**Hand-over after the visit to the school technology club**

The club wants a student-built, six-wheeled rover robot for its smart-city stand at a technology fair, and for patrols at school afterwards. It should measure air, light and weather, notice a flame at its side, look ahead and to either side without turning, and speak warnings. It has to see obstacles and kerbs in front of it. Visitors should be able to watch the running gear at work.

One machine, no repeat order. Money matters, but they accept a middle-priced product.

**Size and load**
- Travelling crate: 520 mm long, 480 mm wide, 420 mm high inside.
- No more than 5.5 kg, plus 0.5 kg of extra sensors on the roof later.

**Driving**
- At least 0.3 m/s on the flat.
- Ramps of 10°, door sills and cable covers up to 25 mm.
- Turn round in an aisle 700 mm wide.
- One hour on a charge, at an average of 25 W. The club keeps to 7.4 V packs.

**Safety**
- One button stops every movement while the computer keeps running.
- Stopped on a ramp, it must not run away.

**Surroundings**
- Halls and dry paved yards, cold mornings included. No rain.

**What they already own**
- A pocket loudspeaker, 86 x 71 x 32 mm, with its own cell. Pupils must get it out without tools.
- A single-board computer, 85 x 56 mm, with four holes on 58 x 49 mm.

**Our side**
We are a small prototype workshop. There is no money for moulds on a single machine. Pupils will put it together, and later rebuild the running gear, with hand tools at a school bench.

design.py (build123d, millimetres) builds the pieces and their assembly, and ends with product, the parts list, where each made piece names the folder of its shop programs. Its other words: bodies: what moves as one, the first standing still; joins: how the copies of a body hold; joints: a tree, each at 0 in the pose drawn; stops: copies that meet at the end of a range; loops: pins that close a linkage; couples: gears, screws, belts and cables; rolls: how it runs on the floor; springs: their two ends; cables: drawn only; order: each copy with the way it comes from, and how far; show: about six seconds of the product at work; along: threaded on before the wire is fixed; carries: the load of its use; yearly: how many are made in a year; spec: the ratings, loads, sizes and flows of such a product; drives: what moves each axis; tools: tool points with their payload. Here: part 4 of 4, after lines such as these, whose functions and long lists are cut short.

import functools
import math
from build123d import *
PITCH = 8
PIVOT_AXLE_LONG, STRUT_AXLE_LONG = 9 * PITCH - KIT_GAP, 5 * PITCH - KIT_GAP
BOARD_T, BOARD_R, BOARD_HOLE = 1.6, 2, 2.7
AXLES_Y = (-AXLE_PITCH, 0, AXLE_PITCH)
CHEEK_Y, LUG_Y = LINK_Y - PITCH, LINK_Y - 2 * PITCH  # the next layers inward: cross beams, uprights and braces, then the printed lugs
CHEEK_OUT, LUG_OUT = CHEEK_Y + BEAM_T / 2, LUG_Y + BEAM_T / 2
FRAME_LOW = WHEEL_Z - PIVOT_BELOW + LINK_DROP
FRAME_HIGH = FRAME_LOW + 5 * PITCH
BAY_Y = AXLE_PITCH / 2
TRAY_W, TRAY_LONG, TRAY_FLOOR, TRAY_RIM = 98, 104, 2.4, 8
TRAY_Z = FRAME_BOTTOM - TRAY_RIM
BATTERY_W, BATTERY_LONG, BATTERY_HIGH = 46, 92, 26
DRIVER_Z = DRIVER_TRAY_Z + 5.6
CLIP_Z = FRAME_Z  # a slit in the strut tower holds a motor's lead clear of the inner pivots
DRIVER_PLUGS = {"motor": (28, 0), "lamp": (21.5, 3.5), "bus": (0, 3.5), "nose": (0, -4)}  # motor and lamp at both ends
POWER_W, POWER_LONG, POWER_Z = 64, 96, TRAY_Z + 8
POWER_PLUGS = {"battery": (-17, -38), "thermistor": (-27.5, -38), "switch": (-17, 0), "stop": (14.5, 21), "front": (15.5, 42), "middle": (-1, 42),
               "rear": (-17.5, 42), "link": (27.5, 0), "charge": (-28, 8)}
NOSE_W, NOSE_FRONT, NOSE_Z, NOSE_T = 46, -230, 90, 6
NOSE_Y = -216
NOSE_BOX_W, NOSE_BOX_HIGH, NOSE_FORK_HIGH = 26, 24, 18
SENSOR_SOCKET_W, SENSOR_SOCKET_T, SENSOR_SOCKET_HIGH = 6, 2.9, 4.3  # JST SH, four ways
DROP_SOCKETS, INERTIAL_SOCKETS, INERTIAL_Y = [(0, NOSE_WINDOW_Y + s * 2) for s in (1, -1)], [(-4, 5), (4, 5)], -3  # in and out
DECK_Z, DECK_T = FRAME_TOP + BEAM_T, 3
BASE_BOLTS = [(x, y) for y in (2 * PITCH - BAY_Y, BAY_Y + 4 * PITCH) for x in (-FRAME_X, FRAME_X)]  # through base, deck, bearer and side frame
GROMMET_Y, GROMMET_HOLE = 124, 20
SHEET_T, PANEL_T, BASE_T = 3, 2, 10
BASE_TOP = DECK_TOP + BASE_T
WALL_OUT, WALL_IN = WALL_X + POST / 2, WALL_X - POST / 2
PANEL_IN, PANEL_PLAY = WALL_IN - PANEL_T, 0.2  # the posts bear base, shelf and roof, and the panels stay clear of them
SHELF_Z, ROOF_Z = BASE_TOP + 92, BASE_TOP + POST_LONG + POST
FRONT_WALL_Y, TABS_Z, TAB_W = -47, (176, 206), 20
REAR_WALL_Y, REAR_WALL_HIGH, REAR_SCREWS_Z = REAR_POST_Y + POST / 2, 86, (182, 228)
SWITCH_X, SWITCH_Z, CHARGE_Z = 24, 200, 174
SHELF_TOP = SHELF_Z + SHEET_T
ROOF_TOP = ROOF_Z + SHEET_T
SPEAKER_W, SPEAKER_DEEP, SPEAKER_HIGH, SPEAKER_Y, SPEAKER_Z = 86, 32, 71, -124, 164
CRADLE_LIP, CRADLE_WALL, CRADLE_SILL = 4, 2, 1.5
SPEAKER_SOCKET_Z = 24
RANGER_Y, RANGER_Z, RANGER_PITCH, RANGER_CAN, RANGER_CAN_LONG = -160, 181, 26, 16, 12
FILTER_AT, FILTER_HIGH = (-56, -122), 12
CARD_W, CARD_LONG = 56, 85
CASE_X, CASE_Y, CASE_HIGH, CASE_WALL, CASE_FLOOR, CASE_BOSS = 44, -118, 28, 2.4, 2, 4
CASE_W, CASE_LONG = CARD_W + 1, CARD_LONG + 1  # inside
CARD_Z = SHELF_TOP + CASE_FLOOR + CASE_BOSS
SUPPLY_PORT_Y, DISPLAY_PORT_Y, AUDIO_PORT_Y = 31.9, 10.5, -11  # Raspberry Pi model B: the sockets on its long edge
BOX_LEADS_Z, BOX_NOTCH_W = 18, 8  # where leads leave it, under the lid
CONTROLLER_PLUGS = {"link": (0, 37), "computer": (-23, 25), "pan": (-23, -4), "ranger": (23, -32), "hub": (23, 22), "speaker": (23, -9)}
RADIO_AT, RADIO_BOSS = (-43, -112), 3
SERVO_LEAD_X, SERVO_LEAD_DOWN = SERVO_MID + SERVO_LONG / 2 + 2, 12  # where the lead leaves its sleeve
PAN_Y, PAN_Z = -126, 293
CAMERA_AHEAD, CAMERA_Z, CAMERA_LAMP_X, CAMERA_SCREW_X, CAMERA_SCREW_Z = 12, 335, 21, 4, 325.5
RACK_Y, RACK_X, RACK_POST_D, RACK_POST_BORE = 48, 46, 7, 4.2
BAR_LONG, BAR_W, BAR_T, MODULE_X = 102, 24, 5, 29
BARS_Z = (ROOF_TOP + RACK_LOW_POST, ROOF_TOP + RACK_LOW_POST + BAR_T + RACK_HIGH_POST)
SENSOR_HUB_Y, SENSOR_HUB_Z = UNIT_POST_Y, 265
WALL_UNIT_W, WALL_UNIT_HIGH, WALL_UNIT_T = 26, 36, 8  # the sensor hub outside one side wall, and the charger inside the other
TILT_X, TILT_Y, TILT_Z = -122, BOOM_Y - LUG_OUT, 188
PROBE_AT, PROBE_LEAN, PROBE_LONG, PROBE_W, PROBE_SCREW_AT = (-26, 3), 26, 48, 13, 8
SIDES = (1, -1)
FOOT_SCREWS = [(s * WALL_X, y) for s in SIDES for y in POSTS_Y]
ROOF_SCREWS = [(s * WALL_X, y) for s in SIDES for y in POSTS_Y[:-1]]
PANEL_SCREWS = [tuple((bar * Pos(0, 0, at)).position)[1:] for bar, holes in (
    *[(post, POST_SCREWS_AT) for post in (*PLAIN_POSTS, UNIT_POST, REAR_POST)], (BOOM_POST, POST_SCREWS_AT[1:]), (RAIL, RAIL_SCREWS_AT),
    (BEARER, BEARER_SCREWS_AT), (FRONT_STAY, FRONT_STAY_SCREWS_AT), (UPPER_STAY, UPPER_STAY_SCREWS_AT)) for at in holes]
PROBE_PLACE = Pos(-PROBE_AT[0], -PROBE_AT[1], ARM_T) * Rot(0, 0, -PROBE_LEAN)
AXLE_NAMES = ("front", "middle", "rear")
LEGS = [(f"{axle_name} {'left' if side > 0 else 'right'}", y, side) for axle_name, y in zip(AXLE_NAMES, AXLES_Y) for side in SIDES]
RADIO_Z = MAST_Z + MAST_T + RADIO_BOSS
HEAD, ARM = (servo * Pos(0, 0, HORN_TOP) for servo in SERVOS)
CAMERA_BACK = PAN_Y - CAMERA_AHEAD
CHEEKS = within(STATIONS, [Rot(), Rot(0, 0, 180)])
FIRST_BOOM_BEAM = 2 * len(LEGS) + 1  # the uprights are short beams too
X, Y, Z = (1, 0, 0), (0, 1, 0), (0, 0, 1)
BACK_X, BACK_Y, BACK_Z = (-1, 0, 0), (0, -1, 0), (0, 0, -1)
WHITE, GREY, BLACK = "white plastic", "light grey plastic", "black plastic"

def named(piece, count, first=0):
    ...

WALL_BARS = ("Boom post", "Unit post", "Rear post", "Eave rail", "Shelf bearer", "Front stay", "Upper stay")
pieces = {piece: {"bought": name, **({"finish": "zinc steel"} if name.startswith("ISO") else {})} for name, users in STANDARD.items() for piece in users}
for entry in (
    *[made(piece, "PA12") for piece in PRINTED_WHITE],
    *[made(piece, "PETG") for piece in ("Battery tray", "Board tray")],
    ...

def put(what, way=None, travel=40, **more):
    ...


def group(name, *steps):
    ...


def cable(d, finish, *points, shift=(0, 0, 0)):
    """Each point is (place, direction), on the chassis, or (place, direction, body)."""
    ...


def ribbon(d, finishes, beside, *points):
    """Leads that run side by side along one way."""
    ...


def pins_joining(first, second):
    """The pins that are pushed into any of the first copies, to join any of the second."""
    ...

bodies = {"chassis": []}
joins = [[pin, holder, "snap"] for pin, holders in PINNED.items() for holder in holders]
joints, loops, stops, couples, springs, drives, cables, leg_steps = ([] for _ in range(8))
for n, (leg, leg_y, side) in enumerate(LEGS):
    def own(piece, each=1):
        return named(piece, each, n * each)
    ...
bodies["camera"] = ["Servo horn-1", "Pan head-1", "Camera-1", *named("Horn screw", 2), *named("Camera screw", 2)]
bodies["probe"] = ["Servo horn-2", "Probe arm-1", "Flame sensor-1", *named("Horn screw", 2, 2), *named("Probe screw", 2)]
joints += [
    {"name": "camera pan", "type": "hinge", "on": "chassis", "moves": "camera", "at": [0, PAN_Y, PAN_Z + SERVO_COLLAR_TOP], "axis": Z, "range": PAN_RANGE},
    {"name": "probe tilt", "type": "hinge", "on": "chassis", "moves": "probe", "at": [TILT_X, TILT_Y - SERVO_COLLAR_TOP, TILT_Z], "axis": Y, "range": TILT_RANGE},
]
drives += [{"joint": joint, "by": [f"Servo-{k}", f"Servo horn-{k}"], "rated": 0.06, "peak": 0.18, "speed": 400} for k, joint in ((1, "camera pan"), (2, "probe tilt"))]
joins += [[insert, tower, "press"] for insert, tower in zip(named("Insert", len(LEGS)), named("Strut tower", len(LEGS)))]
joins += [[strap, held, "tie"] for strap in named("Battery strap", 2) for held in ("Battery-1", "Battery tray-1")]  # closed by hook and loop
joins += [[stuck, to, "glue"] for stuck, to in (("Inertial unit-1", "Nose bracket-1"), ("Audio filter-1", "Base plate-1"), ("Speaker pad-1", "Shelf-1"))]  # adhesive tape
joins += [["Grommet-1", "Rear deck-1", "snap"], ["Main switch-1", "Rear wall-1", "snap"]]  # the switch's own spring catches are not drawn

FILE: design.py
# Supply rails
#   7.4 V, 10 A     battery -> power board: 10 A fuse, main switch
#   8.4 V, 1.5 A    adapter of 9 to 24 V -> charge socket -> charger, which reads the pack's thermistor and blocks the way back -> 3 A fuse -> battery
#   7.4 V, 9 A      drive rail: main switch -> contactor -> a 2 A resettable fuse for each of the three driver boards, and the servos' converter
#   7.4 V, 0.15 A   run line: start button, then the drive rail itself -> stop button -> contactor's coil and the three brake relays
#   5.2 V, 5 A      logic converter, which holds down to 5.8 V in -> link lead -> controller board -> computer 2.5 A, radio 0.2 A, camera 0.4 A;
#                   ranger and sensor hub 0.2 A and loudspeaker 0.5 A, each behind a resettable fuse: 3.8 A in all
#                   the link lead has ten cores of AWG 24 and the computer's lead six; in each, two cores share the 5.2 V
#   5.1 V, 2 A      servos' converter -> link lead -> controller board -> both servos, 0.8 A each at stall
#   3.3 V, 0.1 A    each driver board's regulator -> its controller, two encoders and the nose sensors
# Loads and inputs
#   stop button     drops the contactor, which cuts all eight drives, and the brake relays, which short the six wheel motors; the controller reads the run line
#   start button    the only way to pull the contactor in, after the main switch or a stop; the run line first precharges the drive rail, through 1 ohm and two diodes
#   wheel motors    a bridge of four transistors each on the axle's driver board, limited to 1.25 A; two motor leads and a four-core encoder lead
#   lamps           two-core lead from the same driver board, behind a 0.2 A resettable fuse
#   drivers         five-core bus lead from the power board: run line, supply, ground and I2C; addresses 0x10 to 0x12, written to each one's EEPROM with its program
#   nose sensors    I2C chain from the front driver board: drop sensor, inertial unit, obstacle sensor
#   pan servo, ranger      own leads from the controller board
#   tilt servo, flame sensor, rack modules      leads to the sensor hub, and one lead from there to the controller board
#   rack addresses  gas sensors 0x74 to 0x77 and light sensors 0x52 and 0x53, set on their switches; weather sensor 0x40, satellite receiver 0x42
#   loudspeaker     charging lead from the controller board; audio lead from the computer through the filter
# Leads end at their sockets' pins: the keyed plugs, and the slack that lets a tray down, are not drawn
RED, DARK = "red plastic", "black rubber"
TWO_PAIRS = (DARK, DARK)  # a twisted pair for the supply and one for the signals


def on_power(plug, dy=0, dx=0):
    x, y = POWER_PLUGS[plug]
    return x + dx, BAY_Y + y + dy, POWER_Z + BOARD_T


def on_driver(axle, plug):
    x, y = DRIVER_PLUGS[plug]
    return x, AXLES_Y[axle] + y, DRIVER_Z + BOARD_T


def on_controller(plug):
    x, y = CONTROLLER_PLUGS[plug]
    return CASE_X + x, CASE_Y + y, CARD_Z + BOARD_T


def down_to_driver(axle, plug):
    x, y, z = on_driver(axle, plug)
    return ((x, y, CLIP_Z + 8), BACK_Z), ((x, y, z), BACK_Z)


def through_grommet(x, y):
    return ((x, GROMMET_Y + y, DECK_Z - 6), Z), ((x, GROMMET_Y + y, BASE_TOP + 4), Z)


def on_nose(x, y, z):
    """The top of a sensor's socket that stands at that height."""
    return x, NOSE_Y + y, z + SENSOR_SOCKET_HIGH


def on_inertial(k):
    x, y = INERTIAL_SOCKETS[k]
    return on_nose(x, INERTIAL_Y + y, NOSE_Z + NOSE_T + BOARD_T)


def on_probe(y, z):
    return tuple((ARM * PROBE_PLACE * Pos(0, y, z)).position)


OVER_BEAMS = FRAME_HIGH + 2  # the way along the frame, between the upper cross beams and the deck
REAR_FRONT, CHARGER_X, CHARGER_FOOT = REAR_WALL_Y + SHEET_T, PANEL_IN - WALL_UNIT_T / 2, SENSOR_HUB_Z - WALL_UNIT_HIGH / 2
BATTERY_END, BATTERY_TOP = BATTERY_LONG / 2 - BAY_Y - 6, TRAY_Z + TRAY_FLOOR + BATTERY_HIGH
for s, colour in zip(SIDES, (RED, DARK)):
    cables += [
        cable(2.2, colour, ((-14 + 2 * s, BATTERY_END, BATTERY_TOP), Z), ((-16 + 2 * s, -CHEEK_OUT, OVER_BEAMS), Y),
              ((-17 + 2 * s, CHEEK_OUT, OVER_BEAMS), Y), (on_power("battery", 2 * s), BACK_Z)),
        cable(1, WHITE, ((-20 + 0.6 * s, BATTERY_END, BATTERY_TOP), Z), ((-21 + 0.6 * s, -CHEEK_OUT, OVER_BEAMS), Y),  # thermistor
              ((-22 + 0.6 * s, CHEEK_OUT, OVER_BEAMS), Y), (on_power("thermistor", s), BACK_Z)),
        cable(2.2, RED, (on_power("switch", 2 * s), Z), *through_grommet(3 + 1.3 * s, -3), ((SWITCH_X + 3.5 * s, REAR_FRONT - 17, SWITCH_Z), Y)),
        cable(1.4, RED, (on_power("stop", dx=1.25 * s - 2.5), Z), *through_grommet(-4 + 0.8 * s, -3), ((-SWITCH_X, REAR_FRONT - 34, SWITCH_Z + 3.5 * s), Y)),
        cable(1.4, GREY, (on_power("stop", dx=1.25 * s + 2.5), Z), *through_grommet(-1 + 0.8 * s, -4.5), ((2.5 * s, REAR_FRONT - 23, CHARGE_Z), Y)),
        cable(1.6, colour, ((SWITCH_X + 2 * s, REAR_FRONT - 13, CHARGE_Z), BACK_Y), ((38 + s, 140, 190), (0.3, -1, 0.8)),
              ((CHARGER_X + s, SENSOR_HUB_Y + 9, CHARGER_FOOT), Z)),
    ]
for k, colour in enumerate((RED, DARK, WHITE)):  # from the charger: plus, minus and thermistor
    cables.append(cable(1.6, colour, (on_power("charge", 2.5 * (k - 1)), Z), *through_grommet(-5.2 + 0.9 * k, 0.5 + 1.6 * k), ((30 + 1.8 * k, 104, 200), (0.4, -0.4, 1)),
                        ((CHARGER_X, SENSOR_HUB_Y - 9 + 2.5 * k, CHARGER_FOOT), Z)))
SENSOR_HUB_X, RACK_BACK, CASE_BACK, UNDER_LID = -WALL_OUT - 5, RACK_Y + 10, CASE_Y + CARD_LONG / 2, SHELF_TOP + BOX_LEADS_Z
BOX_OUT, PAN_LEAD_Y, RANGER_LEAD_Y, SPEAKER_LEAD_Y = CASE_W / 2 + CASE_WALL, *[on_controller(plug)[1] for plug in ("pan", "ranger", "speaker")]
cables += [
    cable(3.4, DARK, (on_power("front"), Z), ((14, 96, OVER_BEAMS - 4), (0, -1, 0.1)), ((12, CHEEK_OUT, OVER_BEAMS), BACK_Y), ((10, -CHEEK_OUT, OVER_BEAMS), BACK_Y),
          ((0, AXLES_Y[0] + CHEEK_OUT, OVER_BEAMS), BACK_Y), *down_to_driver(0, "bus")),
    cable(3.4, DARK, (on_power("middle"), Z), ((-1, 96, OVER_BEAMS - 6), (0, -1, 0.1)), ((0, CHEEK_OUT, OVER_BEAMS), BACK_Y), *down_to_driver(1, "bus")),
    cable(3.4, DARK, (on_power("rear"), Z), ((-17, 127, CLIP_Z + 6), (0.1, 0.1, 1)), ((-7, AXLES_Y[2] - CHEEK_Y, OVER_BEAMS), (0.4, 1, 0)), *down_to_driver(2, "bus")),
    cable(4.5, DARK, (on_power("link"), Z), *through_grommet(2, 3), ((16, 60, 230), (0.1, -1, 0.6)), ((36, FRONT_WALL_Y, 284), (0.3, -1, 0.1)),
          ((CASE_X, CASE_BACK + 8, 284), (0, -1, -0.3)), (on_controller("link"), BACK_Z)),
    # nose
    *ribbon(1.2, TWO_PAIRS, X, (on_driver(0, "nose"), Z), ((0, AXLES_Y[0] - 5, FRAME_LOW + 5), (0, -0.2, 1)), ((0, AXLES_Y[0] - CHEEK_Y, CLIP_Z + 1), BACK_Y),
            ((0, NOSE_Y + 18, 106), (0, -1, -0.3)), (on_nose(*DROP_SOCKETS[0], NOSE_Z), BACK_Z)),
    *ribbon(1.2, TWO_PAIRS, X, (on_nose(*DROP_SOCKETS[1], NOSE_Z), Z), ((-1.5, NOSE_Y + 5, 107), (-0.5, -1, 0)), (on_inertial(0), BACK_Z)),
    *ribbon(1.2, TWO_PAIRS, X, ((2, NOSE_Y, NOSE_Z + NOSE_T + NOSE_BOX_HIGH + NOSE_FORK_HIGH - 0.3), Z), ((2, NOSE_Y + 15, 137), BACK_Z),
            ((2, NOSE_Y + 16, 117), BACK_Z), ((2, NOSE_Y + 11, 111), BACK_Y), (on_inertial(1), BACK_Z)),
    # shelf
    cable(3.5, DARK, (on_controller("computer"), Z), ((26, CASE_BACK - 10, UNDER_LID), (0.4, 1, 0)), ((28, CASE_BACK + 3, UNDER_LID), Y), ((12, CASE_BACK + 8, 270), BACK_X),
          ((-20, CASE_BACK + 8, 271), BACK_X), ((-29, CASE_BACK - 1, 275), (0.1, -1, 0.4)), ((24.5 - CASE_X, CASE_Y + 28, CARD_Z + 10.1), BACK_Z)),
    *ribbon(1.1, (DARK, GREY, WHITE), (0.7, -0.7, 0), ((0, PAN_Y - SERVO_LEAD_X, PAN_Z - SERVO_LEAD_DOWN), BACK_Y), ((0, PAN_Y - 15, 275), BACK_Z),
            ((3, PAN_Y - 5, UNDER_LID), (0.3, 1, 0)), ((CASE_X - BOX_OUT, PAN_LEAD_Y, UNDER_LID), X), (on_controller("pan"), BACK_Z)),
    cable(2.5, WHITE, ((0, RANGER_Y + 2.9, RANGER_Z - 20), BACK_Z), ((8, RANGER_Y + 5, BASE_TOP + 1.6), X), ((42, -153, 161), (1, 0, 0.6)), ((58, -151, 200), (0.2, 0, 1)),
          ((76, RANGER_LEAD_Y, 232), (1, 0, 1)), ((92, RANGER_LEAD_Y, 256), Z), ((CASE_X + BOX_OUT + 2, RANGER_LEAD_Y, UNDER_LID), BACK_X), (on_controller("ranger"), BACK_Z)),
    *ribbon(1.4, (WHITE, WHITE), Y, (on_controller("speaker"), Z), ((CASE_X + BOX_OUT, SPEAKER_LEAD_Y, UNDER_LID), X), ((87, SPEAKER_LEAD_Y, 254), BACK_Z),
            ((80, SPEAKER_Y, 215), (-0.4, 0, -1)), ((SPEAKER_W / 2, SPEAKER_Y, SPEAKER_Z + SPEAKER_SOCKET_Z), BACK_X)),
    cable(3, WHITE, ((0, CAMERA_BACK, CAMERA_Z - 2), Y, "camera"), ((0, PAN_Y + 2, CAMERA_Z - 1), Y, "camera"), ((12, PAN_Y + 30, 318), (0.3, 0.6, -1)),
          ((17, -76, 290), (0, 0.4, -1)), ((4, CASE_BACK + 7, 279), BACK_X), ((-40, CASE_BACK - 2, 277), (-0.3, -1, -0.3)),
          ((-CASE_X - 13, CASE_Y + 20, CARD_Z + BOARD_T), BACK_Z)),
    cable(3, DARK, ((RADIO_AT[0] + 12, RADIO_AT[1] - 12, RADIO_Z), BACK_Z), ((24.5 - CASE_X - 6, CASE_Y - 4, 278), (0.5, 0, -1)),
          ((24.5 - CASE_X, CASE_Y - 2, CARD_Z + 10.1), BACK_Z)),
    cable(3, DARK, ((-CASE_X - CARD_W / 2 - 2.5, CASE_Y + AUDIO_PORT_Y, CARD_Z + BOARD_T + 3), BACK_X), ((-85, CASE_Y + 4, 261), Y), ((-83, -84, 250), (0, 0.6, -1)),
          ((-72, -70, 210), (0.1, 0, -1)),
          ((-69, -72, 172), (0, -0.3, -1)), ((-65, -93, BASE_TOP + 4), (0.25, -1, 0)), ((FILTER_AT[0] - 4, FILTER_AT[1] + 13, BASE_TOP + 6), BACK_Y)),
    *ribbon(1.3, (DARK, DARK), Y, ((FILTER_AT[0], FILTER_AT[1] + 6, BASE_TOP + FILTER_HIGH), Z), ((-SPEAKER_W / 2, SPEAKER_Y, SPEAKER_Z + SPEAKER_SOCKET_Z), X)),
    # side boom and sensor hub
    cable(3, DARK, ((SENSOR_HUB_X, SENSOR_HUB_Y, SENSOR_HUB_Z + 18), Z), ((-72, SENSOR_HUB_Y + 12, 304), (0.3, 0.3, 1)),
          ((-44, RACK_Y + 34, 312), (1, -0.2, -0.3)), ((-20, RACK_Y + 28, ROOF_Z), BACK_Z), ((10, 20, 276), (0.4, -1, 0)), ((42, FRONT_WALL_Y, 271), (0.5, -1, 0)),
          ((59, CASE_BACK, UNDER_LID + 1), (0.2, -1, 0)), ((62, CASE_BACK - 10, UNDER_LID + 1), (0.5, -1, 0)), (on_controller("hub"), BACK_Z)),
    cable(2.5, DARK, (on_probe(-PROBE_LONG / 2, BOARD_T + 2), (0.4, 0, 1), "probe"), ((-150, 2, 236), (-0.5, 0, 1)), ((-166, 8, 260), (0, 1, 0.3)),
          ((-134, 24, 246), (1, 0.3, -0.2)), ((-90, 70, 242), (1, 0.4, 0.1)), ((-WALL_OUT - 8, SENSOR_HUB_Y - 6, SENSOR_HUB_Z - 15), X)),
    *ribbon(1.1, (WHITE, GREY, WHITE), Z, ((TILT_X - SERVO_LEAD_X, TILT_Y + SERVO_LEAD_DOWN, TILT_Z), BACK_X), ((-136.5, TILT_Y + SERVO_LEAD_DOWN + 1, TILT_Z), (-1, 0.6, 0)),
            ((-137, 44, TILT_Z), (0.5, 1, 0)), ((-116, 65, TILT_Z + 2), (1, 0.5, 0.1)), ((-84, 84, 226), (0.4, 0.2, 1)), ((-WALL_OUT - 8, SENSOR_HUB_Y + 6, SENSOR_HUB_Z - 12), X)),
]
for tier, z in enumerate(BARS_Z):
    under, over = z - 3.5, z + BAR_T + 2
    chain = [(-MODULE_X, under), *[(x, over) for x in ((-MODULE_X, 0, MODULE_X) if tier else (0,))], (MODULE_X, under)]
    for (x0, z0), (x1, z1) in zip(chain, chain[1:]):
        bow = ((x0 + x1) / 2, RACK_BACK + 7, (z0 + z1) / 2), (x1 - x0 - 8, 0, z1 - z0)
        cables += ribbon(1.2, TWO_PAIRS, X, ((x0 + 4, RACK_BACK, z0), Y), bow, ((x1 - 4, RACK_BACK, z1), BACK_Y))
    cables.append(cable(2.5, DARK, ((-MODULE_X - 6, RACK_BACK, under), Y), ((-56, RACK_BACK + 10, under - 4), (-1, 0, -1)),
                        ((-74 - 4 * tier, SENSOR_HUB_Y + 14, 298), (-0.3, 0.3, -1)), ((-WALL_OUT - 8, SENSOR_HUB_Y + 6, SENSOR_HUB_Z + 6 - 6 * tier), X)))


def cheek_group(k):
    """Two cross beams on their diagonal, with the pins for the strut towers inside and for the side frames outside."""
    cross_beams, diagonal, (outside, inside) = named("Cross beam", 2, 2 * k), [f"Diagonal-{k + 1}"], ((BACK_Y, Y), (Y, BACK_Y))[k % 2]
    outer_pins = pins_joining(cross_beams, FRAME_SIDES)
    return group(f"cheek {k + 1}", put(diagonal), put(pins_joining(diagonal, cross_beams), outside, 12), put(cross_beams, outside, 12),
                 put(pins_joining(cross_beams, STRUT_TOWERS), inside, 12), *([put(outer_pins, outside, 12)] if outer_pins else []))


def splice_steps(n, j):
    """A splice gets its pins, is lowered in beside the axle and is pushed home from inside."""
    splice, (leg, leg_y, side) = [f"Splice-{2 * n + j + 1}"], LEGS[n]
    past_beams = [] if j else [[0, math.copysign(PIVOT_AXLE_LONG, -leg_y), 0]]
    return [group(f"{leg} splice {j + 1}", put(splice), put(pins_joining(splice, STRUT_TOWERS + FRAME_SIDES), (side, 0, 0), 12)),
            put(f"@{leg} splice {j + 1}", path=[[-side * (PITCH + 1), 0, 0], *past_beams, [0, 0, 60]])]


def bolted(first, count, up):
    """The washers and nuts go into the side frames' openings from outside, and up or down on to the bolts. They get 0.4 N m; their nylon rings keep them."""
    steps = []
    for piece in ("Frame washer", "Frame nut"):
        for k, side in enumerate((-1, 1)):
            steps.append(put(named(piece, count, first)[k::2], path=[[0, 0, 12 * up], [30 * side, 0, 0]]))
    return steps


STRUT_TOWERS, FRAME_SIDES = named("Strut tower", len(LEGS)), [*named("Side frame", 4), "Nose bracket-1"]
frame_steps = [
    *[group(f"{leg} tower", put(STRUT_TOWERS[n]), put(f"Insert-{n + 1}", Z, 12), put(f"Lamp board-{n + 1}", BACK_Z, 12), put(named("Lamp screw", 2, 2 * n), BACK_Z, 12))
      for n, (leg, _, _) in enumerate(LEGS)],
    *[cheek_group(k) for k in range(len(CHEEKS))],
    *[group(f"{name} station", put(f"@cheek {2 * k + 1}"), put(f"@{name} left tower", Y, 12), put(f"@{name} right tower", Y, 12), put(f"@cheek {2 * k + 2}", Y, 12))
      for k, name in enumerate(AXLE_NAMES)],
    *[group(f"side {k + 1}", put(frame), put(pins_joining([frame], [bearer]), Z, 12), put(bearer, Z, 12))
      for k, (frame, bearer) in enumerate(zip(FRAME_SIDES, named("Deck bearer", 4)))],
    group("nose", put("Nose bracket-1"), put("Inertial unit-1", Z, 12)),
    group("nose housing", put("Nose housing-1"), put("Obstacle sensor-1", BACK_Y, 16), put("Obstacle sensor screw-1", BACK_Y, 16)),
    put("@middle station"), *[put(f"@side {k + 1}", BACK_Y if k < 2 else Y, 12) for k in range(4)],
    put("@front station", BACK_Y, 12), put("@rear station", Y, 12), put("@nose", BACK_Y, 12),
    *[step for j in (0, 1) for n in range(len(LEGS)) for step in splice_steps(n, j)],
    put("@nose housing", Z, 50), put("Drop sensor-1", BACK_Z, 16), put(named("Nose screw", 2), BACK_Z, 28),
]
belly_steps = [
    *[step for k, name in enumerate(AXLE_NAMES) for step in (
        group(f"{name} driver", put(f"Driver tray-{k + 1}"), put(f"Driver board-{k + 1}", Z, 20), put(named("Driver screw", 2, 2 * k), Z, 12)),
        put(f"@{name} driver", BACK_Z, 20), put(named("Driver tray screw", 2, 2 * k), BACK_Z, 28))],
    group("power", put("Board tray-1"), put("Power board-1", Z, 20), put(named("Power board screw", 4), Z, 12)),
    put("@power", BACK_Z, 30), put(named("Tray bolt", 4, 4), BACK_Z, 28), *bolted(4, 4, 1),
    group("battery", put("Battery tray-1"), put("Battery-1", Z, 20), put(named("Battery strap", 2), in_place="tied")),
    put("@battery", BACK_Z, 34), put(named("Tray bolt", 4), BACK_Z, 28), *bolted(0, 4, 1),
]
deck_steps = [
    put(["Front deck-1", "Middle deck-1"], Z), group("rear deck", put("Rear deck-1"), put("Grommet-1", Z, 10)), put("@rear deck", Z),
    put(named("Washer", 6), Z, 10), put(named("Deck screw", 6), Z, 14),
]


def wall_steps(k):
    """The bars are laid on a side panel and screwed from inside."""
    outside, inside = ((X, BACK_X), (BACK_X, X))[k]
    bars = [*named("Post", 2, 2 * k), *[f"{bar}-{k + 1}" for bar in WALL_BARS]]
    return [put(f"Side panel-{k + 1}"), *[put(bar, outside, 12) for bar in bars], put(named("Panel screw", len(PANEL_SCREWS), k * len(PANEL_SCREWS)), inside, 14),
            put(f"Tail bracket-{k + 1}", Y, 12), put(named("Tail screw", 2, 2 * k), Y, 44)]


FRONT_BOOM_BEAMS, REAR_BOOM_BEAMS = ([*named("Short beam", 2, FIRST_BOOM_BEAM - 1 + 2 * j), f"Boom stay-{j + 1}"] for j in (0, 1))

tower_steps = [
    group("boom", put("Boom housing-1"), put(["Servo-2", "Servo horn-2"], BACK_Z, 28),
          put(pins_joining(["Boom housing-1"], FRONT_BOOM_BEAMS), BACK_Y, 12), put(FRONT_BOOM_BEAMS, BACK_Y, 12),
          put(pins_joining(["Boom housing-1"], REAR_BOOM_BEAMS), Y, 12),
          put("Servo cover-1", BACK_Y, 20), put(named("Cover screw", 2), BACK_Y, 24),
          put("Probe arm-1", BACK_Y, 10), put(named("Horn screw", 2, 2), BACK_Y, 10), put("Flame sensor-1", BACK_Y, 10), put(named("Probe screw", 2), BACK_Y, 10)),
    group("left wall", *wall_steps(0), put(named("Wall bolt", 4), X, 20), put(named("Wall washer", 4), BACK_X, 12), put(named("Wall nut", 4), BACK_X, 12),
          put("Charger-1", BACK_X, 12), put(named("Charger screw", 2), BACK_X, 20)),
    group("right wall", *wall_steps(1), put("Sensor hub-1", BACK_X, 12), put(named("Sensor hub screw", 2), BACK_X, 16),
          put("Boom hanger-1", BACK_X, 12), put(named("Hanger bolt", 2), BACK_X, 28), put("Boom root-1", BACK_X, 20), put(named("Root bolt", 2), BACK_X, 38),
          put(named("Wall washer", 4, 4), X, 14), put(named("Wall nut", 4, 4), X, 14),
          put(pins_joining(["Boom root-1"], FRONT_BOOM_BEAMS), BACK_Y, 12), put(pins_joining(["Boom root-1"], REAR_BOOM_BEAMS), Y, 12),
          put("@boom", BACK_Y, 48), put(REAR_BOOM_BEAMS, Y, 12)),
    group("walls", put("@right wall"), put("Front wall-1", X, 12), put("@left wall", X, 12)),
    group("tower", put("Base plate-1"), put("@walls", Z), put("Speaker cradle-1", BACK_Y, 80),
          group("ranger", put("Ranger holder-1"), put(["Ultrasonic ranger-1", *named("Transducer", 2)], Y, 16), put(named("Ranger screw", 2), Y, 10)),
          put("@ranger", Z),
          put(named("Foot screw", len(FOOT_SCREWS)), BACK_Z, 24), put(named("Holder screw", 4), BACK_Z, 20), put("Audio filter-1", BACK_X, 20)),
    put("@tower", Z), put(named("Washer", len(BASE_BOLTS), 6), Z, 10), put(named("Base bolt", len(BASE_BOLTS)), Z, 44), *bolted(8, len(BASE_BOLTS), -1),
    group("rear wall", put("Rear wall-1"), put("Main switch-1", Y, 20), put("Stop button-1", Y, 40), put("Stop button nut-1", BACK_Y, 36),
          put("Start button-1", Y, 28), put("Start button nut-1", BACK_Y, 24), put("Charge socket-1", Y, 16), put("Charge socket nut-1", BACK_Y, 12)),
    put("@rear wall", Y), put(named("Rear wall screw", 4), Y, 12),
    group("shelf", put("Shelf-1"), put("Speaker pad-1", BACK_Z, 10), put(named("Standoff", 4), Z, 10), put(named("Mast screw", 4), BACK_Z, 12)),
    put("@shelf", Z, 60), put(["Controller box-1", "Board case-1"], Z), put(named("Case screw", 4), Z),
    put("Loudspeaker-1", path=[[0, 0, CRADLE_SILL + 0.2], [SPEAKER_W + 40, 0, 0]]),
    put(["Controller board-1", "Computer-1"], Z), put(named("Card screw", 4), Z), put("Controller lid-1", Z, 24), put(named("Lid screw", 4), Z, 28),
    group("mast", put("Mast-1"), put(["Servo-1", "Servo horn-1"], X, 24), put(named("Servo screw", 2), Z, 24), put("Radio board-1", Z, 16), put(named("Radio screw", 4), Z, 16)),
    put("@mast", Z, 50), put(named("Mast screw", 4, 4), Z, 12),
    put("Pan head-1", Z, 10), put(named("Horn screw", 2), Z, 24), put("Camera-1", BACK_Y, 10), put(named("Camera screw", 2), BACK_Y, 20),
    group("low bar", put("Sensor bar-1"), put(named("Gas sensor", 2), BACK_Z, 10), put(named("Module screw", 4), BACK_Z, 14),
          put("Weather sensor-1", Z, 10), put(named("Module screw", 2, 12), Z, 14)),
    group("high bar", put("Sensor bar-2"), put(named("Gas sensor", 2, 2), BACK_Z, 10), put(named("Module screw", 4, 4), BACK_Z, 14),
          put([*named("Light sensor", 2), "Satellite receiver-1"], Z, 10), put(named("Module screw", 4, 8) + named("Module screw", 2, 14), Z, 18)),
    group("roof", put("Roof-1"), put(named("Low post", 2), Z, 10), put("@low bar", Z, 20), put(named("High post", 2), Z, 10), put("@high bar", Z, 20),
          put(named("Rack bolt", 2), Z, 78), put(named("Rack nut", 2), BACK_Z, 12)),
    put("@roof", Z, 20), put(named("Roof screw", len(ROOF_SCREWS)), Z, 24),
]

LEG_NAMES = [leg for leg, _, _ in LEGS]
product = {
    "name": "THALES six-wheel student rover robot",
    "yearly": 1,
    "pieces": pieces,
    "bodies": bodies,
    "joins": joins,
    "joints": joints,
    "loops": loops,
    "stops": stops,
    "couples": couples,
    "springs": springs,
    "drives": drives,
    "rolls": {"along": BACK_Y, "wheels": [[f"{leg} wheel", f"Tyre-{n + 1}"] for n, leg in enumerate(LEG_NAMES)]},
    "tools": [{"on": "Roof-1", "at": [0, 0, ROOF_TOP], "payload_kg": 0.5}],
    "carries": [{"on": ["Roof-1"], "newtons": 5}],
    "cables": cables,
    "order": frame_steps + leg_steps + belly_steps + deck_steps + tower_steps,  # each lead is laid and plugged before its tray or panel goes on
    "show": [
        {"light": True, "seconds": 0.3},
        {"move": {"roll": 300, "camera pan": 60}, "seconds": 1.4},
        {"move": {"roll": 400, "front left lift": 12, "front right lift": 12, "camera pan": 0}, "seconds": 0.6},
        {"move": {"roll": 568, "front left lift": 0, "front right lift": 0, "middle left lift": 12, "middle right lift": 12}, "seconds": 0.7},
        {"move": {"roll": 736, "middle left lift": 0, "middle right lift": 0, "rear left lift": 12, "rear right lift": 12}, "seconds": 0.7},
        {"move": {"roll": 830, "rear left lift": 0, "rear right lift": 0}, "seconds": 0.6},
        {"move": {"camera pan": -80, "probe tilt": 75}, "seconds": 1},
        {"move": {"camera pan": 0, "probe tilt": 0}, "seconds": 0.9},
    ],
    "spec": {"grams": 4400, "volts": 7.4, "watts": 25, "run_hours": 1},
}
